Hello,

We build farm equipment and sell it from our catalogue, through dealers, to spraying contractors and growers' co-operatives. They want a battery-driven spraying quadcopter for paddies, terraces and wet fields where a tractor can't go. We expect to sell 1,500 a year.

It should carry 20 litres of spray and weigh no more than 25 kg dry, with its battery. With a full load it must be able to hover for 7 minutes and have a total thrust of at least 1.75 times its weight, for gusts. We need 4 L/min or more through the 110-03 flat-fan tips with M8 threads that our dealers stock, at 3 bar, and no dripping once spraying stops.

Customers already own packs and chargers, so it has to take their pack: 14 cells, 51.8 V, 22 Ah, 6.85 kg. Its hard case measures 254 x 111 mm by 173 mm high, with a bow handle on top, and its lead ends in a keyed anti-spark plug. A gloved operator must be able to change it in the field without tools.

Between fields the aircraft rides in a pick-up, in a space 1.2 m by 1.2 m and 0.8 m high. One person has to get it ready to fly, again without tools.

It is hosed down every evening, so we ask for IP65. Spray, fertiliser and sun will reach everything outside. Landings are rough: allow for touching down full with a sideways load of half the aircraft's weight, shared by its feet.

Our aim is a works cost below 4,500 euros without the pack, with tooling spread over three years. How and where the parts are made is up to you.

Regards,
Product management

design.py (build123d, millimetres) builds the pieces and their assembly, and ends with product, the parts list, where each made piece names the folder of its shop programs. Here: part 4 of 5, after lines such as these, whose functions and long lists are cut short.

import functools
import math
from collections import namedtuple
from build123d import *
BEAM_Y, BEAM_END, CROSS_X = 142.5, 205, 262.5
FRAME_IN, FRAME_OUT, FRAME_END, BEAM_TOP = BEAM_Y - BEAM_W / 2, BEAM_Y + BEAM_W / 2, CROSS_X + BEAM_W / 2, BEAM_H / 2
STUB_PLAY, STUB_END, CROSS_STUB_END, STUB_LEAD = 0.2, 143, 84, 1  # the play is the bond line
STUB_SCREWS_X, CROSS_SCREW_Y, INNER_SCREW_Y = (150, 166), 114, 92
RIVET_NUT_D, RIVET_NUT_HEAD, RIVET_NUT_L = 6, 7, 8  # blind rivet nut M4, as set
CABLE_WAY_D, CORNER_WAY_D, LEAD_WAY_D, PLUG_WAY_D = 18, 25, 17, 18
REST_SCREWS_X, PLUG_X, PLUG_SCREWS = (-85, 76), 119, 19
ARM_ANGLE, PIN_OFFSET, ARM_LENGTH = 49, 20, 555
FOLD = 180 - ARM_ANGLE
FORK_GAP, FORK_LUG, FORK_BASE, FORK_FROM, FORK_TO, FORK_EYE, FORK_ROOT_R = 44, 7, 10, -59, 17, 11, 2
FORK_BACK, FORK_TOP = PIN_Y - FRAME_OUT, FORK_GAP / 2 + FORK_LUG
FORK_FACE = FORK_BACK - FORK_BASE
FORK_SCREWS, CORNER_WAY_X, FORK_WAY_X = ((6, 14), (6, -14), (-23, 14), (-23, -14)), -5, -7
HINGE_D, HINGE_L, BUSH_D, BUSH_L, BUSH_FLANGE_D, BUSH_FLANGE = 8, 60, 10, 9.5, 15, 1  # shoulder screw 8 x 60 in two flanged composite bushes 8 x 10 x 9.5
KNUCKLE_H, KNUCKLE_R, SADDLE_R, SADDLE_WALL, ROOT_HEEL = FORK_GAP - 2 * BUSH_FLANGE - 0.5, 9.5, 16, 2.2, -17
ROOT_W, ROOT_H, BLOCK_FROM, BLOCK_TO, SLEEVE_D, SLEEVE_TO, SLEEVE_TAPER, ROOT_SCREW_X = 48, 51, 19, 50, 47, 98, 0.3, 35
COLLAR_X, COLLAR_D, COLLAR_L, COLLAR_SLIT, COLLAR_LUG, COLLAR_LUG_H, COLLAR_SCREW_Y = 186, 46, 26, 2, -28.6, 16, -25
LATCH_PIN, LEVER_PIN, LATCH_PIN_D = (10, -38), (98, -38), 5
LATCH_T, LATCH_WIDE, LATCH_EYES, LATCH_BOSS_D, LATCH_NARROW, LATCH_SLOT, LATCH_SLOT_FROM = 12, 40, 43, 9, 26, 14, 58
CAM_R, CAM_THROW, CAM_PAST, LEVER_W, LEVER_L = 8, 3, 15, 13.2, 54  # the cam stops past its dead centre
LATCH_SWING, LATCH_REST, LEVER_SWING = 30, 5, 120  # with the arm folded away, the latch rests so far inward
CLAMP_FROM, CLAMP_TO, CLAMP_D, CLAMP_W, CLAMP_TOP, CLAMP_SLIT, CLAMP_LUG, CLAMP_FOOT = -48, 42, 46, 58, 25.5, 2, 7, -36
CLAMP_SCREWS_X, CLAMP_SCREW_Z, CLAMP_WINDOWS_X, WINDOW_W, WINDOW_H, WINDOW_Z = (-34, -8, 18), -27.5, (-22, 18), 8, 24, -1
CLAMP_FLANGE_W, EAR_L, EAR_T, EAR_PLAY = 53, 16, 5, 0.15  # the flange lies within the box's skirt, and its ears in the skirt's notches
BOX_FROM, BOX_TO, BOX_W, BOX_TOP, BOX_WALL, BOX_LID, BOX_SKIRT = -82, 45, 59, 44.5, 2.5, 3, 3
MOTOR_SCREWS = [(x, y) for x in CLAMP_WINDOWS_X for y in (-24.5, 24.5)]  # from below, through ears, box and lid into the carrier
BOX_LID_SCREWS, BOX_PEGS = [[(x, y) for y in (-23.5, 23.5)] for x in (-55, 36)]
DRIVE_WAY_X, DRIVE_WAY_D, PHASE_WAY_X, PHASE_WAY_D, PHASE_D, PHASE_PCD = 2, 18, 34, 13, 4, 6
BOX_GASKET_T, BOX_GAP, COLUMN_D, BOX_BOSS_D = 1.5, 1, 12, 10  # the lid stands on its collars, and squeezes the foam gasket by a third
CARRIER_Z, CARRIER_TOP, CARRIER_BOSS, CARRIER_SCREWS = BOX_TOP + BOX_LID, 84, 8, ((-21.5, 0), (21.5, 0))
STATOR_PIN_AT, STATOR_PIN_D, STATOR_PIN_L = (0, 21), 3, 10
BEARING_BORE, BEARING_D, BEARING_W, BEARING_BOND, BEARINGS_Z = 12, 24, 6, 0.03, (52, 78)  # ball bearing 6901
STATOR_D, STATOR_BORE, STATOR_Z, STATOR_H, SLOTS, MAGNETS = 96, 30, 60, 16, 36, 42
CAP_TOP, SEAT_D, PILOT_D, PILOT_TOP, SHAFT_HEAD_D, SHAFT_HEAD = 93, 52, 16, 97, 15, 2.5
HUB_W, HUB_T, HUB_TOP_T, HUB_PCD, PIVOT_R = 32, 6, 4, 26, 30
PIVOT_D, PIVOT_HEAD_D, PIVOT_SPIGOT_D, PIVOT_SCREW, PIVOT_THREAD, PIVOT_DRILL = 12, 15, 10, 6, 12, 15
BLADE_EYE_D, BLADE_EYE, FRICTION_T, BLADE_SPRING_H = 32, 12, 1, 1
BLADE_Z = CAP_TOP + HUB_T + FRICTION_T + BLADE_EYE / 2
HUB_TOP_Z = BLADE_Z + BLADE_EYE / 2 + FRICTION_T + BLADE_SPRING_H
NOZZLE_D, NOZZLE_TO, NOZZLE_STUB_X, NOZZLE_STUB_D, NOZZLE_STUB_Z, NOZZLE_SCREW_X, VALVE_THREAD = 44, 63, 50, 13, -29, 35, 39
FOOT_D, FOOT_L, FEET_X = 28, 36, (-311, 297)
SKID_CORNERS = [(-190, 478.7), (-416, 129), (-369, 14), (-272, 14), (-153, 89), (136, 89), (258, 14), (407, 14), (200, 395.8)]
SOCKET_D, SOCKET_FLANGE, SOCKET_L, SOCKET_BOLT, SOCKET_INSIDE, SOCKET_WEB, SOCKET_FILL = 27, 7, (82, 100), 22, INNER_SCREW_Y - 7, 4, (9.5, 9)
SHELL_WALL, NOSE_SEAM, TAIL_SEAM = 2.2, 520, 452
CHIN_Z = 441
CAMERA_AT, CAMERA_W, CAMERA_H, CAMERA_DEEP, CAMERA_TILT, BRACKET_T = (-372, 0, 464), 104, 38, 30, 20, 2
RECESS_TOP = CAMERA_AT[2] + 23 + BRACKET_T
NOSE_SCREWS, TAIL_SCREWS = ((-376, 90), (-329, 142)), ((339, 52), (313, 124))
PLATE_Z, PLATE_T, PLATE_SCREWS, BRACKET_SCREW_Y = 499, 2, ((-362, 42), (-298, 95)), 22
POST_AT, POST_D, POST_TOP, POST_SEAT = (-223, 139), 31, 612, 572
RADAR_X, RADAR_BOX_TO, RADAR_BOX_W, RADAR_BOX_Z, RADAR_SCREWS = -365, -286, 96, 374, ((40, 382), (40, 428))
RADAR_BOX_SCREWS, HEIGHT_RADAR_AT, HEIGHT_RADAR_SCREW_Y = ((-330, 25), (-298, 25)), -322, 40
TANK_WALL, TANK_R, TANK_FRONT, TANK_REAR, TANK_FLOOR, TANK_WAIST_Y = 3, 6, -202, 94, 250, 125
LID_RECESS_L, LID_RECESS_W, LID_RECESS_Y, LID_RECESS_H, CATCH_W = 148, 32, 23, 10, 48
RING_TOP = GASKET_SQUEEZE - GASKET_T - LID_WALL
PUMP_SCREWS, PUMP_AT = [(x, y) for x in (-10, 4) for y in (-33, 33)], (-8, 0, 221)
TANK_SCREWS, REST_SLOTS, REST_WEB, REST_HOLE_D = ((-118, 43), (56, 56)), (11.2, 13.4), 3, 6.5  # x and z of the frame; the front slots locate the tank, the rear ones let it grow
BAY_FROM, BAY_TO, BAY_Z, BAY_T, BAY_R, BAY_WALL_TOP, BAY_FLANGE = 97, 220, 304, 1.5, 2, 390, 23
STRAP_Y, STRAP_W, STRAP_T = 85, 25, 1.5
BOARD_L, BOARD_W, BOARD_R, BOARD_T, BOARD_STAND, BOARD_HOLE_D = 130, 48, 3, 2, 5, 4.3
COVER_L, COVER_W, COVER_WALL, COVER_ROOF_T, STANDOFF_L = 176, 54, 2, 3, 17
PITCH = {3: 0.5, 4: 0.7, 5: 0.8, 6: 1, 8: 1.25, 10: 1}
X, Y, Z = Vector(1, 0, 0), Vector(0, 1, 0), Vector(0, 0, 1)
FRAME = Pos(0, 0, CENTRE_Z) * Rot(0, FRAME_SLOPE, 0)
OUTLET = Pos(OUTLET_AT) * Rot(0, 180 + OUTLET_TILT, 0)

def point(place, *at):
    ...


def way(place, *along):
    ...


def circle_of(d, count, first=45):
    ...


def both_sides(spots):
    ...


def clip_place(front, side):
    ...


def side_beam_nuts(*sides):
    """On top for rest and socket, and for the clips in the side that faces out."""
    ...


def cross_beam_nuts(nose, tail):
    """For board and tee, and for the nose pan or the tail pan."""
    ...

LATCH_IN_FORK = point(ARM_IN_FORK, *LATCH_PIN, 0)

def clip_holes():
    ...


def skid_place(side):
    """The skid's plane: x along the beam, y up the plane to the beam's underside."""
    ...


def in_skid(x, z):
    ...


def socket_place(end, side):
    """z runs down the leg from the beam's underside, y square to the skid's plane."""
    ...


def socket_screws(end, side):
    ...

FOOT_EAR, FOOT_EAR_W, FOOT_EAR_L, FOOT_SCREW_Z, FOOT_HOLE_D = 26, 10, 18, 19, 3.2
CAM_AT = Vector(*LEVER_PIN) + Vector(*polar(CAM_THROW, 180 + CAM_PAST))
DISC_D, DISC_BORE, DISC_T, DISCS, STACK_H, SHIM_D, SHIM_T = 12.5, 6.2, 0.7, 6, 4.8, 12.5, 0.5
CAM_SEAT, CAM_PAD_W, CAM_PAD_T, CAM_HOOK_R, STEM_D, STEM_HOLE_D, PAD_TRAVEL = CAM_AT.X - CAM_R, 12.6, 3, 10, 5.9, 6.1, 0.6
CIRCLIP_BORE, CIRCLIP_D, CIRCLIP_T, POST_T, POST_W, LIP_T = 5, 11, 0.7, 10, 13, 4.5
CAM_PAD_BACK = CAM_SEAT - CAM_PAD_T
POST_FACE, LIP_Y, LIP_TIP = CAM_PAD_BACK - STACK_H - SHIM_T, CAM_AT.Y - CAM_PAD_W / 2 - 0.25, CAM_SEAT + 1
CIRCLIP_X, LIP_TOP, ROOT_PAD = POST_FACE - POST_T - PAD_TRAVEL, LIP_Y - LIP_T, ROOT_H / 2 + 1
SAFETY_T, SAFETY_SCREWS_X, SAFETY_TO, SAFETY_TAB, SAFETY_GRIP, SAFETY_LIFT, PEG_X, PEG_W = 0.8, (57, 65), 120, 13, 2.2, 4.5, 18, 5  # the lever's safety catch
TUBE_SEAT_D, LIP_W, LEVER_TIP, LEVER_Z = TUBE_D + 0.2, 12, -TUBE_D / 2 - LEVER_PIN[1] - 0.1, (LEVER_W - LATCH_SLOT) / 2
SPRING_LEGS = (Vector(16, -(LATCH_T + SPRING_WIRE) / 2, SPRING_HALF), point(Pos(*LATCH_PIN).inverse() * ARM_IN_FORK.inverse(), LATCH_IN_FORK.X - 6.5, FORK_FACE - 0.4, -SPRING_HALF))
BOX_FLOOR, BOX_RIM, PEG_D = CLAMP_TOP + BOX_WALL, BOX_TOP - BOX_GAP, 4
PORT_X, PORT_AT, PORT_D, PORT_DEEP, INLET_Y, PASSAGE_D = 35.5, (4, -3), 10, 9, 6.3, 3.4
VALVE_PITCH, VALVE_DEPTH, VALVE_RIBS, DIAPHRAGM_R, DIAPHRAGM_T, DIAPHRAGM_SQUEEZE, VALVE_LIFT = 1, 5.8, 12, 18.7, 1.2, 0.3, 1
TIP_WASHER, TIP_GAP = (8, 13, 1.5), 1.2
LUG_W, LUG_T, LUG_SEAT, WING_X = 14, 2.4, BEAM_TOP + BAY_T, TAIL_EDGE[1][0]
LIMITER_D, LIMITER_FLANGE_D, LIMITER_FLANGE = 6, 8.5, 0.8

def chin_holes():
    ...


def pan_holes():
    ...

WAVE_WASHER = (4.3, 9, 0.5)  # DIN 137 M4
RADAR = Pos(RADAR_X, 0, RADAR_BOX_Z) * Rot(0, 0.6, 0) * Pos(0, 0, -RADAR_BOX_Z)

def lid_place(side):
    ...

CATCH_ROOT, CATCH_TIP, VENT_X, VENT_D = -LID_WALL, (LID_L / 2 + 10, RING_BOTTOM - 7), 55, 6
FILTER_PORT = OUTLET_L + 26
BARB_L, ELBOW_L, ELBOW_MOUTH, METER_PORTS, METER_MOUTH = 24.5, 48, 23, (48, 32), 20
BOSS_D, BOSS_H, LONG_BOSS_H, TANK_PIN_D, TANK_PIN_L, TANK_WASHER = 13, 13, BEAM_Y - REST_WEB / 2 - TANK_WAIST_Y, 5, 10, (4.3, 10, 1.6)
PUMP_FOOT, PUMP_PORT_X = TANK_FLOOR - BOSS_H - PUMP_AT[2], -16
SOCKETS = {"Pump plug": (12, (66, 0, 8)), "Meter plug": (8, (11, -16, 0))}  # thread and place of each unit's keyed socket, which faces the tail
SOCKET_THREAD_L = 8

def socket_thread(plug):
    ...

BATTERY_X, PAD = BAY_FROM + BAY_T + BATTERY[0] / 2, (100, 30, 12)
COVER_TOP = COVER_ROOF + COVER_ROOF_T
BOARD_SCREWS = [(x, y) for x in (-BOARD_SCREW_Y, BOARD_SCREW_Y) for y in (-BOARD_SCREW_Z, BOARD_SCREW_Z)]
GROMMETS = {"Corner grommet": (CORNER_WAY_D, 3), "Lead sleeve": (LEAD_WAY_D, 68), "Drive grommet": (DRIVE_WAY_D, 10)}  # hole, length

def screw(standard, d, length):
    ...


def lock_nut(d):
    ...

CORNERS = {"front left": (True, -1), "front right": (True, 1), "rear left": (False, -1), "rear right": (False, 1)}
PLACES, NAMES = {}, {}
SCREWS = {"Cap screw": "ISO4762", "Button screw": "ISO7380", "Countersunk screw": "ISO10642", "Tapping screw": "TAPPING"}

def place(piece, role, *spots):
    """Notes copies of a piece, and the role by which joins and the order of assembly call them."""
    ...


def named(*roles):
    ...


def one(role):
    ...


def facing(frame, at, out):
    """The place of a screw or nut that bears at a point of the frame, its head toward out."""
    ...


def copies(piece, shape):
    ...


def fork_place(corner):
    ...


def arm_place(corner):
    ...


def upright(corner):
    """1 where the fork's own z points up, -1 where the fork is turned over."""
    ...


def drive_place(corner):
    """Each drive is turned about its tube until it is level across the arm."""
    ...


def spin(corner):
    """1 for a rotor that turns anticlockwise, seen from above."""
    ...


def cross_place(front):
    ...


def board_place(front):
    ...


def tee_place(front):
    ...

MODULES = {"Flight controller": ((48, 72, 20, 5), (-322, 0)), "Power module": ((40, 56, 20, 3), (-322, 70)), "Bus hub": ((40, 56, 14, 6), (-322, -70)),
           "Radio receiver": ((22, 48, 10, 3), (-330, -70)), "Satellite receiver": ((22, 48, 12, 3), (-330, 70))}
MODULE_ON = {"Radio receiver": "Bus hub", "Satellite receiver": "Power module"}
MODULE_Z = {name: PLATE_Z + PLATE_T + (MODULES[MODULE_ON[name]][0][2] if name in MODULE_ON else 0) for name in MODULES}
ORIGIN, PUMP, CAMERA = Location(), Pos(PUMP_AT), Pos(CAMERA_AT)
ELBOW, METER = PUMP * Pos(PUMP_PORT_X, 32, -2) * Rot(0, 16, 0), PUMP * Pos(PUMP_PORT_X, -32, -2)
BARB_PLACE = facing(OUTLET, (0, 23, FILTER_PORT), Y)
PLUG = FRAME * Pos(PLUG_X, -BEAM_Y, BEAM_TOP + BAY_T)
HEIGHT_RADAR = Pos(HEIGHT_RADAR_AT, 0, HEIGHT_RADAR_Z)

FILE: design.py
def place_frame():
    for side, hand in ((-1, "left"), (1, "right")):
        beam, skid = FRAME * Pos(0, side * BEAM_Y, 0), skid_place(side)
        place("Side beam", "side beams", beam)
        place("Tank rest", "rests", beam)
        place("Rivet nut", f"{hand} beam nuts", *[facing(beam, h.at, -h.along) for h in side_beam_nuts(side)])
        place("Button screw M4x12", "rest screws", *[beam * Pos(x, 0, BEAM_TOP + 3) for x in REST_SCREWS_X])
        place("Button screw M4x12", "plug screws", *[beam * Pos(PLUG_X + x, 0, BEAM_TOP + BAY_T + 3 * (side < 0)) for x in (-PLUG_SCREWS, PLUG_SCREWS)])
        place("Skid", f"{hand} skid", skid)
        for x in FEET_X:
            foot = skid * Plane(in_skid(x, SKID_CORNERS[2][1]), x_dir=in_skid(1, 0) - in_skid(0, 0), z_dir=Z.cross(in_skid(1, 0) - in_skid(0, 0))).location
            place("Foot", f"{hand} feet", foot)
            place("Button screw M3x16", f"{hand} foot screws", facing(foot, (0, -side * FOOT_EAR_W / 2, FOOT_SCREW_Z), -side * Y))
            place("Lock nut M3", f"{hand} foot nuts", facing(foot, (0, side * FOOT_EAR_W / 2, FOOT_SCREW_Z), side * Y))
    for corner, (front, side) in CORNERS.items():
        end, sign, fork, up = int(not front), -1 if front else 1, fork_place(corner), upright(corner)
        place("Left corner" if side < 0 else "Right corner", f"{corner} corner", FRAME * Rot(0, 180 * end, 0) * Rot(0 if side < 0 else 180, 0, 0))
        place("Button screw M4x12", f"{corner} beam screws", *[FRAME * Pos(sign * x, side * BEAM_Y, BEAM_TOP + BAY_T * end) for x in STUB_SCREWS_X[end:]])
        place("Button screw M4x12", f"{corner} cross screws", *[FRAME * Pos(sign * CROSS_X, side * y, BEAM_TOP) for y in (CROSS_SCREW_Y, INNER_SCREW_Y)])
        socket, bolt_z = socket_place(end, side), SOCKET_L[end] - SOCKET_BOLT
        bolt_r = (SOCKET_D + 0.3) / 2 - (bolt_z + 20 - 2) * math.tan(math.radians(0.6))
        place(f"{corner.capitalize()} socket", f"{corner} socket", socket)
        place("Button screw M4x35", f"{corner} leg bolt", facing(socket, (0, -side * bolt_r, bolt_z), -side * Y))
        place("Lock nut M4", f"{corner} leg nut", facing(socket, (0, side * bolt_r, bolt_z), side * Y))
        place("Cap screw M4x20", f"{corner} socket screws", *[facing(FRAME, (x, y, -BEAM_TOP - SOCKET_FLANGE), -Z) for x, y in socket_screws(end, side)])
        place("Hinge fork", f"{corner} fork", fork)
        way_in = point(FRAME.inverse() * fork, CORNER_WAY_X, FORK_BACK, 0)
        place("Corner grommet", f"{corner} corner grommet", facing(FRAME, (way_in.X, side * FRAME_IN, way_in.Z), -side * Y))
        place("Lead sleeve", f"{corner} lead sleeve", facing(FRAME, (sign * STUB_END, side * BEAM_Y, 0), -sign * X))
        place("Fork grommet", f"{corner} fork grommet", Plane(point(fork, FORK_WAY_X, FORK_BACK, 0), x_dir=way(FRAME, side, 0, 0), z_dir=-side * Y).location)
        place("Countersunk screw M5x20", f"{corner} fork screws", *[facing(fork, (x, FORK_FACE, z), -Y) for x, z in FORK_SCREWS])
        for piece, role, at, z in (("Hinge bolt", "hinge bolt", Vector(), FORK_TOP), ("Hinge washer", "hinge washer", Vector(), -FORK_TOP), ("Lock nut M6", "hinge nut", Vector(), FORK_TOP - HINGE_L),
                                   ("Cap screw M5x65", "latch bolt", LATCH_IN_FORK, FORK_TOP), ("Lock nut M5", "latch nut", LATCH_IN_FORK, -FORK_TOP)):
            place(piece, f"{corner} {role}", facing(fork, (at.X, at.Y, up * z), up * math.copysign(1, z) * Z))
        place("Stowage clip", f"{corner} clip", clip_place(front, side))
        place("Button screw M4x12", f"{corner} clip screws", *[facing(clip_place(front, side), h.at, Y) for h in clip_holes()])
    for front, end in ((True, "front"), (False, "rear")):
        place("Cross beam", f"{end} cross beam", cross_place(front))
        place("Rivet nut", f"{end} beam nuts", *[facing(cross_place(front), h.at, -h.along) for h in cross_beam_nuts(front, not front)])
        place("Distribution board", f"{end} board", board_place(front))
        place("Board spacer", f"{end} spacers", *[board_place(front) * Pos(x, y, -BOARD_STAND) for x, y in BOARD_SCREWS])
        place("Standoff", f"{end} standoffs", *[board_place(front) * Pos(x, y, BOARD_T) for x, y in BOARD_SCREWS])
        place("Board seal", f"{end} seal", board_place(front))
        place("Cover seal", f"{end} cover seal", board_place(front))
        place("Board cover", f"{end} board cover", board_place(front))
        place("Button screw M4x8", f"{end} cover screws", *[board_place(front) * Pos(x, y, COVER_TOP) for x, y in BOARD_SCREWS])
        place("Hose tee", f"{end} tee", tee_place(front))
        place("Button screw M4x12", f"{end} tee screw", tee_place(front) * Pos(0, 0, 3))
    place("Battery bay", "bay", ORIGIN)
    place("Battery pad", "pad", Plane((BAY_TO - BAY_T, 0, BAY_WALL_TOP - PAD[1] / 2 - 5), x_dir=Y, z_dir=-X).location)
    place("Battery", "battery", Pos(BATTERY_X, 0, BAY_Z + BAY_T))
    place("Battery strap", "straps", *[Pos(0, y, 0) for y in (-STRAP_Y, STRAP_Y)])
    place("Power socket", "power socket", PLUG)
    place("Battery plug", "battery plug", PLUG)


def place_arm(corner):
    arm, drive = arm_place(corner), drive_place(corner)
    collar = arm * Pos(COLLAR_X, 0, 0) * Rot(0, 0 if upright(corner) > 0 else 180, 0)

    def put(piece, role, *spots):
        place(piece, f"{corner} {role}", *spots)

    put("Arm root", "root", arm)
    put("Hinge bush", "upper bush", facing(arm, (0, PIN_OFFSET, KNUCKLE_H / 2), Z))
    put("Hinge bush", "lower bush", facing(arm, (0, PIN_OFFSET, -KNUCKLE_H / 2), -Z))
    put(f"{corner.capitalize()} tube", "tube", arm)
    put("Button screw M4x8", "root screws", *[facing(arm, (ROOT_SCREW_X, 0, end * ROOT_PAD), end * Z) for end in (-1, 1)])
    put("Arm collar", "collar", collar)
    put("Button screw M3x16", "collar screw", collar * Pos(0, COLLAR_SCREW_Y, COLLAR_LUG_H / 2))
    put("Pad shim", "shim", facing(arm, (POST_FACE, CAM_AT.Y, 0), X))
    put("Disc springs", "discs", facing(arm, (POST_FACE + SHIM_T, CAM_AT.Y, 0), X))
    put("Pad circlip", "circlip", arm * Plane((CIRCLIP_X, CAM_AT.Y, 0), x_dir=Y, z_dir=-X).location)
    put("Cam pad", "pad", arm * Pos(CAM_PAD_BACK, CAM_AT.Y, 0))
    put("Latch", "latch", arm * Pos(*LATCH_PIN))
    put("Latch spring", "spring", arm * Pos(*LATCH_PIN))
    put("Safety catch", "catch", arm * Pos(*LATCH_PIN, LATCH_NARROW / 2))
    put("Button screw M3x6", "catch screws", *[arm * Pos(*LATCH_PIN, LATCH_NARROW / 2) * Pos(x, 0, SAFETY_T) for x in SAFETY_SCREWS_X])
    put("Cam lever", "lever", arm * Pos(*LEVER_PIN, LEVER_Z))
    put("Lever washer", "lever washer", arm * Pos(*LEVER_PIN, LEVER_Z + LEVER_W / 2))
    put("Lever pin", "lever pin", arm * Pos(*LEVER_PIN, -LATCH_NARROW / 2))
    put("Tube clamp", "clamp", drive)
    put("Cap screw M4x14", "clamp screws", *[facing(drive, (x, CLAMP_LUG, CLAMP_SCREW_Z), Y) for x in CLAMP_SCREWS_X])
    put("Controller box", "box", drive)
    put("Cap screw M4x35", "motor screws", *[facing(drive, (x, y, CLAMP_TOP - EAR_T), -Z) for x, y in MOTOR_SCREWS])
    put("Drive grommet", "drive grommet", drive * Pos(DRIVE_WAY_X, 0, BOX_FLOOR))
    put("Phase grommet", "phase grommet", drive * Pos(PHASE_WAY_X, 0, CARRIER_Z))
    put("Speed controller", "controller", drive * Pos(0, 0, BOX_FLOOR))
    put("Box gasket", "box gasket", drive * Pos(0, 0, BOX_RIM - (BOX_GASKET_T - BOX_GAP) / 2))
    put("Controller lid", "lid", drive)
    put("Button screw M3x10", "lid screws", *[drive * Pos(x, y, CARRIER_Z) for x, y in BOX_LID_SCREWS])
    put("Stator carrier", "carrier", drive)
    put("Button screw M3x8", "carrier screws", *[facing(drive, (x, y, BOX_TOP), -Z) for x, y in CARRIER_SCREWS])
    put("Stator pin", "stator pin", drive * Pos(*STATOR_PIN_AT, STATOR_Z - 1 - STATOR_PIN_L / 2))
    put("Bearing spacer", "spacer", drive * Pos(0, 0, BEARINGS_Z[0] + BEARING_W))
    for role, z in zip(("lower", "upper"), BEARINGS_Z):
        put("Bearing inner ring", f"{role} inner ring", drive * Pos(0, 0, z))
        put("Bearing outer ring", f"{role} outer ring", drive * Pos(0, 0, z))
    for piece, role in (("Stator core", "stator"), ("Stator winding", "winding"), ("Magnet ring", "magnets"), ("Bell cap", "cap"), ("Rotor shaft", "shaft"), ("Nozzle body", "nozzle"),
                        ("Valve diaphragm", "diaphragm"), ("Drip valve", "valve")):
        put(piece, role, drive)
    put("Shaft washer", "shaft washer", drive * Pos(0, 0, PILOT_TOP))
    put("Button screw M5x12", "shaft screw", drive * Pos(0, 0, PILOT_TOP + 1.2))
    put("Hub plate", "hub", drive * Pos(0, 0, CAP_TOP))
    put("Button screw M4x12", "hub screws", *[drive * Pos(x, y, CAP_TOP + HUB_T) for x, y in circle_of(HUB_PCD, 4)])
    put("Hub top plate", "hub top", drive * Pos(0, 0, HUB_TOP_Z))
    for side, role in ((1, "a"), (-1, "b")):
        pivot = drive * Pos(0, side * PIVOT_R, 0)
        for shot in ("blade", "blade core"):
            put(f"{'CCW' if spin(corner) > 0 else 'CW'} {shot}", f"{shot} {role}", pivot * Pos(0, 0, BLADE_Z) * Rot(0, 0, side * 90))
        put("Friction washer", "lower washers", pivot * Pos(0, 0, CAP_TOP + HUB_T))
        put("Friction washer", "upper washers", pivot * Pos(0, 0, BLADE_Z + BLADE_EYE / 2))
        put("Blade spring", "blade springs", pivot * Pos(0, 0, HUB_TOP_Z - BLADE_SPRING_H))
        put("Pivot pin", "pivot pins", pivot * Pos(0, 0, CAP_TOP))
        put("Pivot screw", "pivot screws", pivot * Pos(0, 0, HUB_TOP_Z + HUB_TOP_T))
    put("Tip washer", "tip washer", drive * Pos(NOZZLE_STUB_X, 0, NOZZLE_STUB_Z - (TIP_GAP + TIP_WASHER[2]) / 2))
    put("Nozzle tip", "tip", drive * Pos(NOZZLE_STUB_X, 0, NOZZLE_STUB_Z - TIP_GAP))
    put("Hose fitting", "fitting", facing(drive, (PORT_X, *PORT_AT), -X))
    for side, length in ((-1, 13), (1, 9.5)):
        put(f"Tapping screw 2.9x{length}", "nozzle screws", facing(drive, (NOZZLE_SCREW_X, side * CLAMP_D / 2, 0), side * Y))


def place_shells():
    for piece in ("Nose pan", "Nose cover", "Tail pan", "Tail cover", "Radar box"):
        place(piece, piece.lower(), ORIGIN)
    place("Button screw M4x10", "nose pan screws", *[facing(ORIGIN, h.at + h.along * SHELL_WALL, h.along) for h in chin_holes()])
    place("Button screw M4x10", "tail pan screws", *[facing(ORIGIN, h.at + h.along * SHELL_WALL, h.along) for h in pan_holes()])
    for role, spots, z in (("nose cover", NOSE_SCREWS, NOSE_SEAM + 2.5), ("tail cover", TAIL_SCREWS, TAIL_SEAM + 2.5), ("plate", PLATE_SCREWS, PLATE_Z + PLATE_T)):
        place("Tapping screw 2.9x9.5", f"{role} screws", *[Pos(x, y, z) for x, y in both_sides(spots)])
    place("Equipment plate", "plate", Pos(0, 0, PLATE_Z))
    for name, (_, at) in MODULES.items():
        place(name, name.lower(), Pos(*at, MODULE_Z[name]))
    for side, hand in ((-1, "left"), (1, "right")):
        place("Lug sleeve", "lug sleeves", FRAME * Pos(STUB_SCREWS_X[0], side * BEAM_Y, LUG_SEAT))
        place("Button screw M4x16", "lug screws", FRAME * Pos(STUB_SCREWS_X[0], side * BEAM_Y, LUG_SEAT + LUG_T + LIMITER_FLANGE))
        place("Antenna post", "posts", Pos(POST_AT[0], side * POST_AT[1], POST_SEAT))
        place("Antenna", "antennas", Pos(POST_AT[0], side * POST_AT[1], POST_SEAT))
        place("Lamp", "lamps", CAMERA * Pos(2.5 - CAMERA_DEEP / 2, side * 33, 0))
        place("Wave washer", f"{hand} camera washer", facing(CAMERA, (0, side * (CAMERA_W / 2 + BRACKET_T), 0), side * Y))
        place("Button screw M4x10", f"{hand} camera screw", facing(CAMERA, (0, side * (CAMERA_W / 2 + BRACKET_T + WAVE_WASHER[2]), 0), side * Y))
        place("Tapping screw 2.9x6.5", "bracket screws", Pos(CAMERA_AT[0], side * BRACKET_SCREW_Y, RECESS_TOP + SHELL_WALL))
        place("Button screw M3x10", "radar screws", *[facing(RADAR, (-4, side * y, z), -X) for y, z in RADAR_SCREWS])
        place("Nut strip", "nut strips", RADAR * Plane((2.5, side * RADAR_SCREWS[0][0], (RADAR_SCREWS[0][1] + RADAR_SCREWS[1][1]) / 2), x_dir=Z, z_dir=X).location)
        place("Tapping screw 2.9x9.5", "height radar screws", facing(HEIGHT_RADAR, (0, side * HEIGHT_RADAR_SCREW_Y, -3), -Z))
    place("Tapping screw 2.9x9.5", "radar box screws", *[facing(ORIGIN, (x, y, CHIN_Z - 2.5), -Z) for x, y in both_sides(RADAR_BOX_SCREWS)])
    place("Camera", "camera", CAMERA)
    place("Camera bracket", "bracket", CAMERA)
    place("Forward radar", "radar", RADAR)
    place("Height radar", "height radar", HEIGHT_RADAR)


def place_tank():
    place("Tank", "tank", ORIGIN)
    for side, hand in ((-1, "left"), (1, "right")):
        for piece, role, at in (("Neck ring", "ring", (0, 0, 0)), ("Strainer", "strainer", (0, 0, 0)), ("Lid gasket", "gasket", (0, 0, RING_TOP)), ("Tank lid", "tank lid", (0, 0, 0)),
                                ("Lid vent", "vent", (VENT_X, LID_RECESS_Y, -LID_RECESS_H))):
            place(piece, f"{hand} {role}", lid_place(side) * Pos(at))
        place("Tank boss" if side > 0 else "Long tank boss", f"{hand} bosses", *[facing(FRAME, (x, side * TANK_WAIST_Y, z), -side * Y) for x, z in TANK_SCREWS])
    for x, z in TANK_SCREWS:
        place("Tank washer", "tank washers", facing(FRAME, (x, -BEAM_Y - REST_WEB / 2, z), -Y))
        place("Button screw M4x12", "left tank screws", facing(FRAME, (x, -BEAM_Y - REST_WEB / 2 - TANK_WASHER[2], z), -Y))
        place("Tank pin", "right tank screws", facing(FRAME, (x, TANK_WAIST_Y + BOSS_H + TANK_PIN_L, z), Y))
    place("Tank boss", "bosses", *[Pos(x, y, TANK_FLOOR) for x, y in PUMP_SCREWS])
    place("Button screw M4x12", "pump screws", *[facing(ORIGIN, (x, y, TANK_FLOOR - BOSS_H - 3), -Z) for x, y in PUMP_SCREWS])
    for piece, spot in (("Outlet filter", OUTLET), ("Hose barb", BARB_PLACE), ("Pump", PUMP), ("Pump elbow", ELBOW), ("Flow meter", METER)):
        place(piece, piece.lower(), spot)
    for plug, unit in (("Pump plug", PUMP), ("Meter plug", METER)):
        place(plug, "unit plugs", unit * Pos(SOCKETS[plug][1]))


def fastener(piece):
    """The shape of a screw or nut, from its name."""
    kind, size = piece.rsplit(" ", 1)
    sizes = [float(v) for v in size.lstrip("M").split("x")]
    return copies(piece, lock_nut(*sizes) if kind == "Lock nut" else screw(SCREWS[kind], *sizes))


# ---------------------------------------------------------------- what the pieces are

BLACK, WHITE, PALE, ANODISED, COATED, STEEL = "#2c2d2f plastic", "#e9eaea plastic", "#f2f2f0 plastic", "#3d3e41 anodised", "#38393b paint", "stainless steel"
MADE = {
    ("aluminium 6061-T6", ANODISED): ["Side beam", "Cross beam", "Left corner", "Right corner", "Hinge fork", "Tube clamp", "Hub plate", "Hub top plate", "Skid", "Arm collar", "Nut strip"],
    ("aluminium 5052-H32", ANODISED): ["Battery bay", "Camera bracket"],
    ("aluminium A380", COATED): ["Arm root", "Latch", "Controller box", "Controller lid", "Stator carrier", "Bell cap", *[f"{corner.capitalize()} socket" for corner in CORNERS]],
    ("stainless steel 420", "blackened steel"): ["Cam lever", "Cam pad"],
    ("stainless spring steel 301", "blackened steel"): ["Safety catch"],
    ("stainless steel 303", STEEL): ["Rotor shaft", "Bearing spacer", "Pivot pin"],
    ("PA6-GF30", BLACK): ["Tank rest", "Radar box"],
    ("PA6-GF30", "#454648 plastic"): ["CW blade", "CCW blade", "CW blade core", "CCW blade core"],
    ("TPU", BLACK): ["Stowage clip"],
    ("ASA", WHITE): ["Nose cover", "Tail cover", "Antenna post"],
    ("ASA", BLACK): ["Nose pan", "Tail pan"],
    ("PC", "clear"): ["Board cover"],
    ("HDPE", WHITE): ["Tank"],
    ("HDPE", BLACK): ["Neck ring"],
    ("PP", "#3a3b3d plastic"): ["Tank lid"],
    ("acetal (POM)", PALE): ["Nozzle body"],
    ("rubber EPDM", "black rubber"): ["Foot", "Board seal", "Cover seal"],
    ("foam", "black rubber"): ["Lid gasket", "Box gasket", "Battery pad"],
    ("phenolic laminate", BLACK): ["Equipment plate"],
    ("FR4", "green"): ["Distribution board"],
}


def thread(male, d, start, end, pitch=None):
    return {"male": male, "d": d, "pitch": pitch or PITCH[d], "from": list(start), "to": list(end)}


def bought(name, material, finish, grams, *threads):
    return {"bought": name, "material": material, "finish": finish, "grams": grams, **({"threads": list(threads)} if threads else {})}

def piece_list():
    stator, camera = "frameless outrunner motor stator 96 x 16, 36 slots, 100 rpm/V, 14S, 100 A peak", "camera with two LED lamps, 12 V 10 W, IP67"
    pieces = {name: {"folder": name.lower().replace(" ", "_"), "material": material, "finish": finish} for (material, finish), names in MADE.items() for name in names}
    pieces["Safety catch"]["flexible"] = True
    pieces["Nozzle body"]["threads"] = [thread(False, VALVE_THREAD, (NOZZLE_TO, 0, 0), (NOZZLE_TO - VALVE_DEPTH, 0, 0), VALVE_PITCH)]
    pieces.update({f"{corner.capitalize()} tube": bought(f"carbon-fibre tube 40 x 37 x 575, drilled, {corner}", "carbon-epoxy", "#323335 plastic", 160) for corner in CORNERS})
    pieces.update({
        "Hinge bush": bought("flanged composite bush 8 x 10 x 9.5, flange 15", "mild steel strip with sintered bronze and PTFE lining", "tin-plated steel", 2.75),
        "Disc springs": {**bought("stack of 6 disc springs in series, DIN 2093 A 12.5 x 6.2 x 0.7, stainless, 6.0 free, 600 N at 4.8", "stainless spring steel 301", STEEL, 3.1), "flexible": True},
        "Pad shim": bought("shim washer 6.1 x 12.5 x 0.5 (0.2 to 1.0, as needed), stainless", "stainless spring steel 301", STEEL, 0.3),
        "Pad circlip": {"bought": f"DIN6799 {CIRCLIP_BORE}", "material": "stainless spring steel 301", "finish": STEEL},
        "Lever washer": {"bought": "DIN137 M5", "finish": STEEL},
        "Wave washer": {"bought": "DIN137 M4", "finish": "blackened steel"},
        **{name: bought(f"sleeve grommet for a {hole} mm hole, {length} long", "rubber EPDM", "black rubber", round(hole * (length + 2) / 300, 1)) for name, (hole, length) in GROMMETS.items()},
        "Fork grommet": bought(f"slit multi-hole grommet for an {CABLE_WAY_D} mm hole, {FORK_BASE} long, for lines of 6, 5, 5 and 3 mm", "rubber EPDM", "black rubber", 2.5),
        "Phase grommet": bought(f"multi-hole sealing grommet for a {PHASE_WAY_D} mm hole, for three {PHASE_D} mm leads, IP67", "silicone", "black rubber", 0.6),
        "Blade spring": {**bought("bowed spring washer 12.4 x 22 x 0.5, 1.6 high, stainless", "stainless spring steel 301", STEEL, 1), "flexible": True},
        "Hinge washer": {"bought": "ISO7089 M8", "finish": STEEL},
        "Hinge bolt": bought("shoulder screw 8 x 60, M6, 12.9, zinc flake coated", "alloy steel 12.9", "blackened steel", 31, thread(True, 6, (0, 0, -HINGE_L), (0, 0, -HINGE_L - 11))),
        "Rivet nut": {**bought("blind rivet nut M4, small countersunk head, knurled, grip 0.5 to 3, A2", STEEL, STEEL, 1.1, thread(False, 4, (0, 0, 4.5 - RIVET_NUT_L), (0, 0, -RIVET_NUT_L))), "set": True},
        "Hose fitting": bought("push-in fitting M10 x 1, 6 mm hose, straight, hexagon socket inside, FKM seals, 10 bar", STEEL, STEEL, 14, thread(True, PORT_D, (0, 0, 0), (0, 0, -6))),
        "Lever pin": bought("slotted spring pin ISO 8752 5 x 26, heavy duty, stainless", "stainless spring steel 301", STEEL, 2.4),
        "Latch spring": {**bought("torsion spring, wire 1, bore 5.5, 5.5 turns, 1.5 N mm a degree, 45 degrees of preload", "stainless spring steel 301", STEEL, 1), "flexible": True},
        "Speed controller": bought("potted field-oriented speed controller, 14S 52 V, 120 A, with overcurrent cut-out, solder cups for the phases, leads with ring lugs", "FR4", "#1f4d35 plastic", 70),
        "Bearing inner ring": {"bought": "BEARING 6901", "finish": STEEL},
        "Bearing outer ring": {"bought": "BEARING 6901", "finish": STEEL},
        "Stator core": bought(stator, "electrical steel M270-35A", "steel", 300),
        "Stator winding": bought(stator, "copper", "copper", 190),
        "Magnet ring": bought("frameless outrunner motor rotor 104 x 26.5, 42 magnets", "steel", "#4a4b4e paint", 165),
        "Shaft washer": bought("large washer M5, ISO 7093, A2", STEEL, STEEL, 1.5),
        "Friction washer": bought("PTFE washer 12.2 x 30 x 1", "PTFE", BLACK, 1.3),
        "Pivot screw": bought("flanged button screw M6 x 10, ISO 7380-2, A2, with thread-lock patch", STEEL, "blackened steel", 4, thread(True, PIVOT_SCREW, (0, 0, 0), (0, 0, -10))),
        "Stator pin": {"bought": f"ISO2338 {STATOR_PIN_D}x{STATOR_PIN_L}", "material": "stainless steel A2", "finish": STEEL},
        "Drip valve": bought("anti-drip valve cap M39 x 1 with plunger and spring, 0.5 bar", "acetal (POM)", PALE, 13, thread(True, VALVE_THREAD, (NOZZLE_TO, 0, 0), (NOZZLE_TO - 4.8, 0, 0), VALVE_PITCH)),
        "Valve diaphragm": bought("anti-drip valve diaphragm 37.4 x 1.2, FKM", "rubber FKM", "black rubber", 2.4),
        "Tip washer": bought("sealing washer 8 x 13 x 1.5, FKM", "rubber FKM", "black rubber", 0.2),
        "Nozzle tip": bought("flat-fan spray tip 110-03, M8, 1.2 L/min at 3 bar", "acetal (POM)", PALE, 2, thread(True, 8, (0, 0, 0), (0, 0, 7))),
        "Lug sleeve": bought("flanged compression limiter M4, 6 x 2.4, flange 8.5, A2", STEEL, "blackened steel", 0.5),
        "Board spacer": bought("spacer sleeve 4.2 x 8 x 5, nylon", "PA6", BLACK, 0.2),
        "Standoff": bought("hexagon standoff M4 x 17, stud 15, A2", STEEL, STEEL, 5.5, thread(True, 4, (0, 0, 0), (0, 0, -15)), thread(False, 4, (0, 0, STANDOFF_L), (0, 0, STANDOFF_L - 10))),
        "Hose tee": bought("push-in reducing tee, branch for 8 mm hose, runs for 6 mm, with mounting eye, 10 bar", "acetal (POM)", BLACK, 12),
        "Battery": bought("lithium polymer battery in a hard plastic case with bow handle, 14S, 51.8 V, 22 Ah, 25C, with protection circuit and thermistor", "lithium polymer", "#2a2b2d plastic", 6850),
        "Battery strap": {**bought("hook-and-loop cinch strap 25 x 700 with buckle, 600 N", "fabric webbing", "black fabric", 18), "flexible": True},
        "Power socket": bought("anti-spark power socket, keyed, 60 V 300 A, 400 A for 10 s, with foot", "PA6", BLACK, 45),
        "Battery plug": bought("anti-spark power plug, keyed, 60 V 300 A, 400 A for 10 s", "PA6", "#d2b61e plastic", 35),
        "Flight controller": bought("flight controller, 5 V, two inertial sensors, barometer and a 5 V pulse input, IP67, on damping pad", "aluminium", "#2a2b2d paint", 90),
        "Power module": bought("power module 60 V to 12 V 5 A and 5 V 3 A, fused, potted IP67, on adhesive pad", "aluminium", "#2a2b2d paint", 55),
        "Bus hub": bought("CAN bus hub, 12 V, 6 ports, fused outputs, potted IP67, on adhesive pad", "ABS", BLACK, 30),
        "Radio receiver": bought("radio receiver with video transmitter and built-in antennas, 2.4 GHz, 12 V, potted IP67, on adhesive pad", "ABS", BLACK, 25),
        "Satellite receiver": bought("satellite receiver with two antenna inputs, 5 V, potted IP67, on adhesive pad", "ABS", BLACK, 25),
        "Antenna": bought("helical satellite antenna 20 x 47", "ABS", BLACK, 16),
        "Camera": bought(camera, "aluminium", "#242527 paint", 130, *[thread(False, 4, (0, side * CAMERA_W / 2, 0), (0, side * (CAMERA_W / 2 - 10), 0)) for side in (-1, 1)]),
        "Lamp": bought(camera, "PC", "#c9c25a plastic", 1),
        "Forward radar": bought("obstacle radar 77 GHz, 12 V 3 W, IP67", "PBT", "#343537 plastic", 120),
        "Height radar": bought("height radar 24 GHz, 12 V 2 W, IP67", "PBT", "#343537 plastic", 90),
        "Strainer": bought("filler strainer basket 160 x 92, 50 mesh", "PP", BLACK, 30),
        "Lid vent": bought("breather valve, push-in 6 mm", "rubber FKM", "black rubber", 1),
        "Tank boss": bought("spin-weld boss 13 x 13 with blind brass thread M4", "HDPE", WHITE, 2.5, thread(False, 4, (0, 0, -BOSS_H), (0, 0, -1))),
        "Long tank boss": bought("spin-weld boss 13 x 16 with blind brass thread M4", "HDPE", WHITE, 3, thread(False, 4, (0, 0, -LONG_BOSS_H), (0, 0, -1))),
        "Tank washer": bought("thick washer 4.3 x 10 x 1.6, A2", STEEL, "blackened steel", 0.8),
        "Tank pin": bought("shoulder screw 5 x 10, M4, A2", STEEL, "blackened steel", 4, thread(True, 4, (0, 0, -TANK_PIN_L), (0, 0, -TANK_PIN_L - 8))),
        "Outlet filter": bought("spin-weld tank outlet with 80 mesh filter bowl and M12 port", "HDPE", BLACK, 45, thread(False, 12, (0, 23, FILTER_PORT), (0, 13, FILTER_PORT), 1.5)),
        "Hose barb": bought("hose barb M12 x 1.5 for 10 x 7 hose", "brass", "brass", 38, thread(True, 12, (0, 0, 0), (0, 0, -8), 1.5)),
        "Pump": bought("brushless diaphragm pump with controller, 44 to 61 V 60 W, 5 L/min, M12 socket, IP67", "PA6-GF30", BLACK, 390, socket_thread("Pump plug"),
                       *[thread(False, 12, (PUMP_PORT_X, side * 32, -2), (PUMP_PORT_X, side * 23, -2), 1.5) for side in (-1, 1)]),
        "Pump elbow": bought("push-in elbow M12 x 1.5, long, 10 mm hose, swivelling", "acetal (POM)", BLACK, 22, thread(True, 12, (0, 0, 0), (0, -8, 0), 1.5)),
        "Flow meter": bought("turbine flow meter 0.3 to 6 L/min, 5 V, with empty-tank signal, M8 socket and two 8 mm outlets", "acetal (POM)", BLACK, 40,
                             thread(True, 12, (0, 0, 0), (0, 8, 0), 1.5), socket_thread("Meter plug")),
        "Pump plug": bought("cable plug M12 x 1, A-coded, 5 poles, 60 V 4 A, IP67", "TPU", BLACK, 11, thread(False, 12, (0, 0, 0), (SOCKET_THREAD_L + 0.5, 0, 0), 1)),
        "Meter plug": bought("cable plug M8 x 1, keyed, 4 poles, 30 V 3 A, IP67", "TPU", BLACK, 4, thread(False, 8, (0, 0, 0), (SOCKET_THREAD_L + 0.5, 0, 0), 1)),
    })
    for piece in PLACES:
        kind, _, size = piece.rpartition(" ")
        if kind in SCREWS or kind == "Lock nut":
            pieces[piece] = {"bought": f"{SCREWS.get(kind, 'ISO10511')} {size}", "material": "stainless steel A2", "finish": STEEL if kind == "Tapping screw" else "blackened steel"}
    pieces["Countersunk screw M5x20"]["material"] = "stainless steel A4-80"  # proof load 6.8 kN; at full thrust one of a fork's four takes 3.4 kN
    return pieces


# ---------------------------------------------------------------- how they move

ARM_ROLES = ["root", "shim", "discs", "fitting", "upper bush", "lower bush", "tube", "root screws", "collar", "collar screw", "clamp", "clamp screws", "box", "motor screws", "drive grommet", "controller", "box gasket", "lid", "phase grommet", "lid screws",
             "carrier", "carrier screws", "stator pin", "lower outer ring", "upper outer ring", "stator", "winding", "nozzle", "diaphragm", "valve", "tip washer", "tip", "nozzle screws"]
ROTOR_ROLES = ["spacer", "blade springs", "magnets", "cap", "shaft", "lower inner ring", "upper inner ring", "shaft washer", "shaft screw", "hub", "hub screws", "hub top", "lower washers", "upper washers", "pivot pins", "pivot screws"]
BLADE_STOWED, BLADE_LEAD, BLADE_LAG = 88, 140, 130


def of(corner, *roles):
    return named(*[f"{corner} {role}" for role in roles])


def body_list():
    bodies = {"frame": named("side beams"), "camera": named("camera", "lamps", *[f"{hand} camera {role}" for hand in ("left", "right") for role in ("washer", "screw")])}
    for c in CORNERS:
        bodies.update({f"{c} arm": of(c, *ARM_ROLES), f"{c} pad": of(c, "pad", "circlip"), f"{c} latch": of(c, "latch", "lever pin", "lever washer", "catch", "catch screws"),
                       f"{c} lever": of(c, "lever"), f"{c} rotor": of(c, *ROTOR_ROLES), **{f"{c} blade {role}": of(c, f"blade {role}", f"blade core {role}") for role in "ab"}})
    return bodies


def join_list():
    # The tank stays on the aircraft, held by four screws, and is filled and rinsed there. The battery lifts out once its two straps are opened.
    joins = [["Battery-1", "Battery bay-1", "rests"], ["Battery pad-1", "Battery bay-1", "glue"], ["Battery plug-1", "Power socket-1", "press"], ["Outlet filter-1", "Tank-1", "weld"],
             *[["Tank-1", rest, "rests"] for rest in named("rests")], *[[boss, "Tank-1", "weld"] for boss in named("bosses", "left bosses", "right bosses")],
             *[[strap, other, "tie"] for strap in named("straps") for other in named("battery", "bay")],
             *[[nut, beam, "stake"] for role, beam in zip(("left", "right", "front", "rear"), named("side beams", "front cross beam", "rear cross beam")) for nut in of(role, "beam nuts")],
             *[[post, "Nose cover-1", "glue"] for post in named("posts")], *[[a, b, "glue"] for a, b in zip(named("antennas"), named("posts"))],
             *[[f"{name}-1", MODULE_ON.get(name, "Equipment plate") + "-1", "glue"] for name in MODULES]]
    for hand in ("left", "right"):
        joins += [[foot, one(f"{hand} skid"), "clamp"] for foot in named(f"{hand} feet")]
        joins += [[one(f"{hand} ring"), "Tank-1", "weld"], [*of(hand, "tank lid", "ring"), "snap"], [*of(hand, "vent", "tank lid"), "press"], [*of(hand, "strainer", "ring"), "rests"]]
    for c in CORNERS:
        joins += [[*of(c, a, b), how] for a, b, how in (
            ("upper bush", "root", "press"), ("lower bush", "root", "press"), ("tube", "root", "glue"), ("clamp", "tube", "clamp"), ("lever pin", "latch", "press"), ("controller", "box", "glue"),
            ("lower outer ring", "carrier", "glue"), ("upper outer ring", "carrier", "glue"), ("collar", "tube", "clamp"),
            ("stator", "carrier", "glue"), ("stator pin", "carrier", "press"), ("magnets", "cap", "glue"),
            ("corner grommet", "corner", "press"), ("lead sleeve", "corner", "press"), ("fork grommet", "fork", "press"), ("drive grommet", "clamp", "press"), ("phase grommet", "lid", "press"))]
        joins += [[one(f"{c} corner"), beam, "glue"] for beam in (named("side beams")[CORNERS[c][1] > 0], one(f"{c.split()[0]} cross beam"))]
        joins += [[pin, one(f"{c} hub"), "press"] for pin in of(c, "pivot pins")]
        joins += [[*of(c, f"blade {role}", f"blade core {role}"), "overmould"] for role in "ab"]
    return joins


def stowed(corner):
    """The blades side by side, pointing back along the arm and clear of the body."""
    return {f"{corner} blade a": BLADE_STOWED, f"{corner} blade b": -BLADE_STOWED, f"{corner} rotor": upright(corner) * (8 if CORNERS[corner][0] else 34)}


def unlatched(corner):
    return {f"{corner} catch": SAFETY_LIFT, f"{corner} lever": LEVER_SWING, f"{corner} latch": LATCH_SWING}


def joint_list():
    def hinge(name, on, moves, frame, at, along, **more):
        return {"name": name, "type": "hinge", "on": on, "moves": moves, "at": list(point(frame, *at)), "axis": list(way(frame, *along)), **more}

    joints = [hinge("camera tilt", "frame", "camera", CAMERA, (0, 0, 0), (0, -1, 0), range=[-CAMERA_TILT, CAMERA_TILT], holds_by=named("bracket", "camera"))]
    for c in CORNERS:
        arm, drive = arm_place(c), drive_place(c)
        joints += [hinge(f"{c} fold", "frame", f"{c} arm", arm, (0, PIN_OFFSET, 0), (0, 0, 1), range=[0, FOLD], holds_by=of(c, "lever", "pad"), after={**unlatched(c), **stowed(c)}),
                   hinge(f"{c} latch", "frame", f"{c} latch", arm, (*LATCH_PIN, 0), (0, 0, -1), range=[0, LATCH_SWING], after={f"{c} catch": SAFETY_LIFT, f"{c} lever": LEVER_SWING}),
                   hinge(f"{c} lever", f"{c} latch", f"{c} lever", arm, (*LEVER_PIN, 0), (0, 0, -1), range=[0, LEVER_SWING], holds_by=of(c, "lever washer", "lever"), after={f"{c} catch": SAFETY_LIFT}),
                   {**hinge(f"{c} pad", f"{c} arm", f"{c} pad", arm, (CAM_PAD_BACK, CAM_AT.Y, 0), (1, 0, 0), range=[-0.2, PAD_TRAVEL]), "type": "slide"},
                   hinge(f"{c} rotor", f"{c} arm", f"{c} rotor", drive, (0, 0, BEARINGS_Z[1]), (0, 0, 1))]
        joints += [hinge(f"{c} blade {role}", f"{c} rotor", f"{c} blade {role}", drive, (0, side * PIVOT_R, BLADE_Z), (0, 0, 1), range=[-BLADE_LAG, BLADE_LEAD] if spin(c) > 0 else [-BLADE_LEAD, BLADE_LAG],
                         holds_by=[of(c, "upper washers")[side < 0], one(f"{c} blade {role}")]) for side, role in ((1, "a"), (-1, "b"))]
    return joints


def stop_list():
    return [{"joint": f"{c} {joint}", "at": at, "between": of(c, *between)} for c in CORNERS for joint, at, between in (
        ("fold", 0, ("root", "fork")), ("fold", FOLD, ("collar", "clip")), ("latch", 0, ("latch", "root")), ("latch", LATCH_SWING, ("latch", "fork")), ("lever", 0, ("lever", "tube")),
        ("lever", LEVER_SWING, ("lever", "latch")), ("pad", PAD_TRAVEL, ("circlip", "root")))]


def limb_list():
    root = SAFETY_SCREWS_X[1] + 4
    return [{"name": f"{c} catch", "of": one(f"{c} catch"), "box": [[root, -SAFETY_TAB - 1, -1], [SAFETY_TO + 1, LATCH_T, SAFETY_T + 1]], "range": [0, SAFETY_LIFT],
             "at": list(point(arm_place(c) * Pos(*LATCH_PIN), root, 0, (LATCH_NARROW + SAFETY_T) / 2)), "axis": list(way(arm_place(c), 0, -1, 0))} for c in CORNERS]


def flow_list():
    """From the tank through its filter to the suction hose, and from each arm's hose through its valve to the tip."""
    nozzles = [{"of": "water", "bar": 3, "bore": 1, "in": list(point(drive_place(c), PORT_X - 19.5, *PORT_AT)), "out": list(point(drive_place(c), NOZZLE_STUB_X, 0, NOZZLE_STUB_Z - TIP_GAP - 4.5))} for c in CORNERS]
    return [{"of": "water", "bar": 0.05, "bore": 5, "in": list(point(OUTLET, 0, 0, 10)), "out": list(point(BARB_PLACE, 0, 0, BARB_L - 2))}, *nozzles]


def load_list():
    """A propeller's full thrust, and the pump's pressure."""
    return [{"on": one("front left hub"), "newtons": 223, "way": list(way(drive_place("front left"), 0, 0, 1))}, {"in": one("front left nozzle"), "bar": 3}]


def spring_list():
    springs = []
    for c in CORNERS:
        arm, latch = arm_place(c), arm_place(c) * Pos(*LATCH_PIN)
        springs += [{"copy": one(f"{c} spring"), "from": ["frame", list(point(latch, SPRING_LEGS[1]))], "to": [f"{c} latch", list(point(latch, SPRING_LEGS[0]))]},
                    {"copy": one(f"{c} discs"), "from": [f"{c} arm", list(point(arm, POST_FACE + SHIM_T, CAM_AT.Y, 0))], "to": [f"{c} pad", list(point(arm, CAM_PAD_BACK, CAM_AT.Y, 0))]}]
    return springs


def show_list():
    def every(values):
        return {name: value for c in CORNERS for name, value in values(c).items()}

    free = every(lambda c: {**stowed(c), f"{c} lever": LEVER_SWING})
    return [{"move": every(lambda c: {f"{c} rotor": 1440 * spin(c)}) | {"camera tilt": CAMERA_TILT}, "seconds": 2.4, "steady": True},
            {"move": every(lambda c: {f"{c} catch": SAFETY_LIFT}), "seconds": 0.2},
            {"move": free | every(lambda c: {f"{c} rotor": 1440 * spin(c) + stowed(c)[f"{c} rotor"]}), "seconds": 0.7},
            {"move": every(lambda c: {f"{c} latch": LATCH_SWING}), "seconds": 0.3},
            {"move": {f"{c} fold": FOLD for c in CORNERS if not CORNERS[c][0]}, "seconds": 1},
            {"move": {f"{c} fold": FOLD for c in CORNERS if CORNERS[c][0]}, "seconds": 1},
            {"move": {f"{c} fold": 0 for c in CORNERS if CORNERS[c][0]}, "seconds": 0.7},
            {"move": {f"{c} fold": 0 for c in CORNERS if not CORNERS[c][0]}, "seconds": 0.7},
            {"move": every(lambda c: {f"{c} latch": 0}), "seconds": 0.3},
            {"move": {name: 0 for name in free} | every(lambda c: {f"{c} rotor": 1440 * spin(c)}) | {"camera tilt": 0}, "seconds": 0.7},
            {"move": every(lambda c: {f"{c} catch": 0}), "seconds": 0.2}]


# ---------------------------------------------------------------- order of assembly

def step(names, frame=ORIGIN, along=(0, 0, 1), travel=30):
    return {"put": names, "from": list(way(frame, *along)), "travel": travel}


def group(name, steps, *way_in):
    return [{"group": name, "steps": steps}, *([step([f"@{name}"], *way_in)] if way_in else [])]


def frame_order():
    def nut_steps(beam):
        return [step([name], spot) for name, spot in zip(named(*[role for role in NAMES if role.endswith("beam nuts")]), PLACES["Rivet nut"]) if name in of(beam, "beam nuts")]

    steps = [{"put": named("side beams")}, *nut_steps("left"), *nut_steps("right")]
    for end, sign in (("front", -1), ("rear", 1)):
        corners = [(f"{end} left", -1), (f"{end} right", 1)]
        steps += group(f"{end} frame", [{"put": of(end, "cross beam")}, *nut_steps(end), *[step(of(c, "corner"), FRAME, (0, side, 0)) for c, side in corners],
                                        *[step(of(c, role), FRAME, along, 90) for c, _ in corners for role, along in (("cross screws", (0, 0, 1)), ("lead sleeve", (-sign, 0, 0)))],
                                        *[step(of(end, role), FRAME, (0, 0, -1)) for role in ("tee", "tee screw")]], FRAME, (sign, 0, 0), 80)
    for hand, side in (("left", -1), ("right", 1)):
        skid = [{"put": of(hand, "skid")}, {"put": of(hand, "feet"), "along": one(f"{hand} skid")}, step(of(hand, "foot screws"), skid_place(side), (0, 0, side)), step(of(hand, "foot nuts"), skid_place(side), (0, 0, -side))]
        for end, c in enumerate((f"front {hand}", f"rear {hand}")):
            socket = socket_place(end, side)
            skid += [step(of(c, "socket"), socket, (0, 0, -1), 100), step(of(c, "leg bolt"), socket, (0, -side, 0), 40), step(of(c, "leg nut"), socket, (0, side, 0))]
        steps += [*group(f"{hand} gear", skid, FRAME, (0, 0, -1), 40), step(of(f"front {hand}", "socket screws") + of(f"rear {hand}", "socket screws"), FRAME, (0, 0, -1))]
    steps += [step(named("bay"), travel=220), step(named("pad"), travel=200), step([name for c in CORNERS for name in of(c, "beam screws")], FRAME),
              *[step(of(end, role), board_place(end == "front")) for end in ("front", "rear") for role in ("seal", "spacers", "board", "standoffs")],
              *[step(named(role), FRAME, travel=60) for role in ("power socket", "plug screws", "rests", "rest screws")]]
    for c, (_, side) in CORNERS.items():
        steps += [step(of(c, "corner grommet"), along=(0, -side, 0), travel=10), *group(f"{c} hinge", [{"put": of(c, "fork")}, step(of(c, "fork grommet"), along=(0, -side, 0))], ORIGIN, (0, side, 0), 60),
                  *[step(of(c, role), along=(0, side, 0), travel=60) for role in ("fork screws", "clip", "clip screws")]]
    return steps


def shell_order():
    camera = [{"put": named("camera", "lamps")}, step(named("bracket"), travel=50),
              *[step(of(hand, role), along=(0, side, 0)) for hand, side in (("left", -1), ("right", 1)) for role in ("camera washer", "camera screw")]]
    nose = [{"put": named("nose pan")}, *group("camera unit", camera, ORIGIN, (0, 0, -1), 70), step(named("bracket screws")),
            *[step(named(role), along=(0, 0, -1), travel=80) for role in ("radar box", "radar box screws")], step(named("nut strips"), RADAR, (0.1, 0, -1), 80),
            *[step(named(role), RADAR, (-1, 0, 0)) for role in ("radar", "radar screws")], *[step(named(role), along=(0, 0, -1), travel=80) for role in ("height radar", "height radar screws")]]
    cover = [{"put": named("nose cover")}, *group("posts", [{"put": named("posts")}, step(named("antennas"), along=(0, 0, -1), travel=60)], ORIGIN, (0, 0, 1), 30)]
    return [*group("nose", nose, FRAME, (-1, 0, 0), 60), step(named("nose pan screws"), FRAME, (-1, 0, 0)), step(named("plate"), ORIGIN, (-0.2, 0, 1), 70), step(named("plate screws")),
            *[step(named(name.lower()), travel=70) for name in MODULES], *group("nose top", cover, ORIGIN, (0, 0, 1), 90), step(named("nose cover screws")),
            step(named("tail pan"), FRAME, (0, 0, -1), 90), step(named("tail pan screws"), FRAME, (0, 0, -1)), step(named("tail cover"), travel=90), step(named("tail cover screws")),
            step(named("lug sleeves"), FRAME), step(named("lug screws"), FRAME)]


def arm_order(c):
    arm, drive, up = arm_place(c), drive_place(c), upright(c)
    top, under, out = (drive, (0, 0, 1), 60), (drive, (0, 0, -1), 60), (drive, (1, 0, 0))
    bell = [{"put": of(c, "cap")}, step(of(c, "magnets"), *under)]
    # The bell is balanced on a mandrel to G6.3 (3 g mm), with epoxy putty under the cap's cone. The motor is built whole on the lid, and its three leads are drawn through the grommet.
    # With the lid stood on edge beside the open box, they are soldered to the controller and sleeved; they fold into the box's empty half as the lid goes on.
    motor = [{"put": of(c, "carrier")}, step(of(c, "lower inner ring", "lower outer ring"), *under), step(of(c, "spacer"), *top), step(of(c, "upper inner ring", "upper outer ring"), *top),
             step(of(c, "shaft"), *under), *group(f"{c} cover", [{"put": of(c, "lid")}, step(of(c, "phase grommet"), *top)], *under), step(of(c, "carrier screws"), *under),
             step(of(c, "stator pin"), *top), step(of(c, "stator", "winding"), *top), *group(f"{c} bell", bell, *top), *[step(of(c, role), *top) for role in ("shaft washer", "shaft screw")]]
    steps = [{"put": of(c, "root")}, *[step(of(c, role), arm, (1, 0, 0)) for role in ("shim", "discs", "pad")], step(of(c, "circlip"), arm, (0, -1, 0), 15),
             step(of(c, "upper bush"), arm), step(of(c, "lower bush"), arm, (0, 0, -1)), step(of(c, "tube"), arm, (1, 0, 0), 90),
             *[step([name], arm, (0, 0, end)) for name, end in zip(of(c, "root screws"), (-1, 1))], step(of(c, "collar"), *out, 440), step(of(c, "collar screw"), arm, (0, 0, up)),
             step(of(c, "clamp"), *out, 100), *group(f"{c} nozzle unit", [{"put": of(c, "nozzle")}, step(of(c, "fitting"), drive, (-1, 0, 0))], *out, 40),
             step(of(c, "clamp screws"), drive, (0, 1, 0)), *[step([name], drive, (0, side, 0)) for name, side in zip(of(c, "nozzle screws"), (-1, 1))],
             *[step(of(c, role), *out, 20) for role in ("diaphragm", "valve")], *[step(of(c, role), *under) for role in ("tip washer", "tip")],
             *[step(of(c, role), *top) for role in ("box", "drive grommet", "controller", "box gasket")], *group(f"{c} motor", motor, *top), step(of(c, "lid screws"), *top), step(of(c, "motor screws"), *under)]
    latch = [{"put": of(c, "latch")}, step(of(c, "lever"), arm, (1, 0, 0)), step(of(c, "lever washer"), arm, (0, -1, 0)), step(of(c, "lever pin"), arm, (0, 0, up)), step(of(c, "spring"), arm, (0, -1, 0)),
             step(of(c, "catch"), arm), step(of(c, "catch screws"), arm)]
    return [*group(f"{c} wing", steps, arm, (0.3, 1, 0), 70), step(of(c, "hinge bolt"), arm, (0, 0, up), 80), *[step(of(c, role), arm, (0, 0, -up)) for role in ("hinge washer", "hinge nut")],
            *group(f"{c} lock", latch), {"put": [f"@{c} lock"], "path": [list(way(fork_place(c), -16, 0.5, 0)), list(way(arm, 0, -40, 0))]},
            step(of(c, "latch bolt"), arm, (0, 0, up), 70), step(of(c, "latch nut"), arm, (0, 0, -up))]


def tank_order():
    """The two plugs and the two push-in hoses are connected from below, once the tank is in. With these and four screws undone it lifts out, under closed covers, and the front board lies free."""
    steps = [{"put": named("tank")}, step(named("bosses"), along=(0, 0, -1)),
             *group("filter", [{"put": named("outlet filter")}, step(named("hose barb"), along=(0, 1, 0))], OUTLET, (0, 0, 1), 40),
             *group("pump unit", [{"put": named("pump")}, step(named("pump elbow"), along=(0, 1, 0)), step(named("flow meter"), along=(0, -1, 0))], ORIGIN, (1, 0, -0.2), 80), step(named("pump screws"), along=(0, 0, -1))]
    fitted = [step(named("tank washers"), along=(0, -1, 0))]
    for hand, side in (("left", -1), ("right", 1)):
        steps += [step(of(hand, "bosses"), along=(0, side, 0)), step(of(hand, "ring"), lid_place(side))]
        fitted += [step(of(hand, "tank screws"), along=(0, side, 0)), *[step(of(hand, role), lid_place(side), travel=70) for role in ("strainer", "gasket", "tank lid", "vent")]]
    lowered = {"put": ["@tank unit"], "path": [list(way(FRAME, 0, 0, 18)), list(way(ORIGIN, -4, 0, 0)), [0, 0, 430]]}
    return [*group("tank unit", steps), lowered, *fitted, step(named("unit plugs"), along=(1, 0, 0)), step(named("battery"), travel=260), {"put": named("straps"), "in_place": "tied"}, step(named("battery plug"), FRAME)]


def propeller_order(c):
    """The blades are paired by their moment about the eye, within 0.1%. The propeller is built on the bench and balanced on a mandrel in its reamed bore,
    to 15 g mm (3 N at full speed), by sanding the heavier tip's underside; then it goes on the motor whole."""
    drive = drive_place(c)
    blades = [s for role in "ab" for s in group(f"{c} moulding {role}", [{"put": of(c, f"blade core {role}")}, step(of(c, f"blade {role}"), drive)], drive)]
    steps = [{"put": of(c, "hub")}, step(of(c, "pivot pins"), drive, (0, 0, -1)), step(of(c, "lower washers"), drive), *blades,
             *[step(of(c, role), drive) for role in ("upper washers", "blade springs", "hub top", "pivot screws")]]
    return [*group(f"{c} propeller", steps, drive), step(of(c, "hub screws"), drive, travel=45)]


def order_list():
    covers = [step(of(end, role), board_place(end == "front")) for end in ("front", "rear") for role in ("cover seal", "board cover", "cover screws")]
    return [*frame_order(), *[s for c in CORNERS for s in arm_order(c)], *covers, *shell_order(), *tank_order(), *[s for c in CORNERS for s in propeller_order(c)]]


# ---------------------------------------------------------------- cables and hoses

RED, DARK, HOSE = "#b3261e rubber", "black rubber", "#e4e5e2 rubber"
BEND = 3.1  # radius, in diameters
COLOURS = {"hose": HOSE, "plus": RED, "minus": DARK, "bus": DARK}
COIL_FROM, COIL_TO, COIL_R, COIL_TURNS, LOOM_Y = 75, ARM_LENGTH - 50, 11.3, 5.5, -5


def cable(d, finish, *legs):
    """Each leg is (body, frame, corner, ...); the cable runs straight between the corners and bends round them."""
    corners = [(body, point(frame, *at)) for body, frame, *spots in legs for at in spots]
    runs = [b - a for (_, a), (_, b) in zip(corners, corners[1:])]
    through = [(*corners[0], runs[0])]
    for (body, at), a, b in zip(corners[1:], runs, runs[1:]):
        before, after, half = a.normalized(), b.normalized(), math.radians(a.get_angle(b)) / 2
        back = max(BEND * d * math.tan(half), min(a.length / 4, b.length / 4, d))
        middle = [(body, at + (after - before).normalized() * back * math.tan(half / 2), before + after)] * (half > 0.3)
        through += [(body, at - before * back, before), *middle, (body, at + after * back, after)]
    through.append((*corners[-1], runs[-1]))
    return {"d": d, "finish": finish, "through": [[body, [round(v, 2) for v in at], [round(v, 3) for v in along.normalized()]] for body, at, along in through]}


def corner_way(corner, y, out=0, up=0, way_x=CORNER_WAY_X):
    """A point of the frame in the way through a corner, y from the aircraft's middle."""
    front, side = CORNERS[corner]
    at = point(FRAME.inverse() * fork_place(corner), way_x, FORK_BACK, 0)
    return at.X + (-out if front else out), side * y, at.Z + up
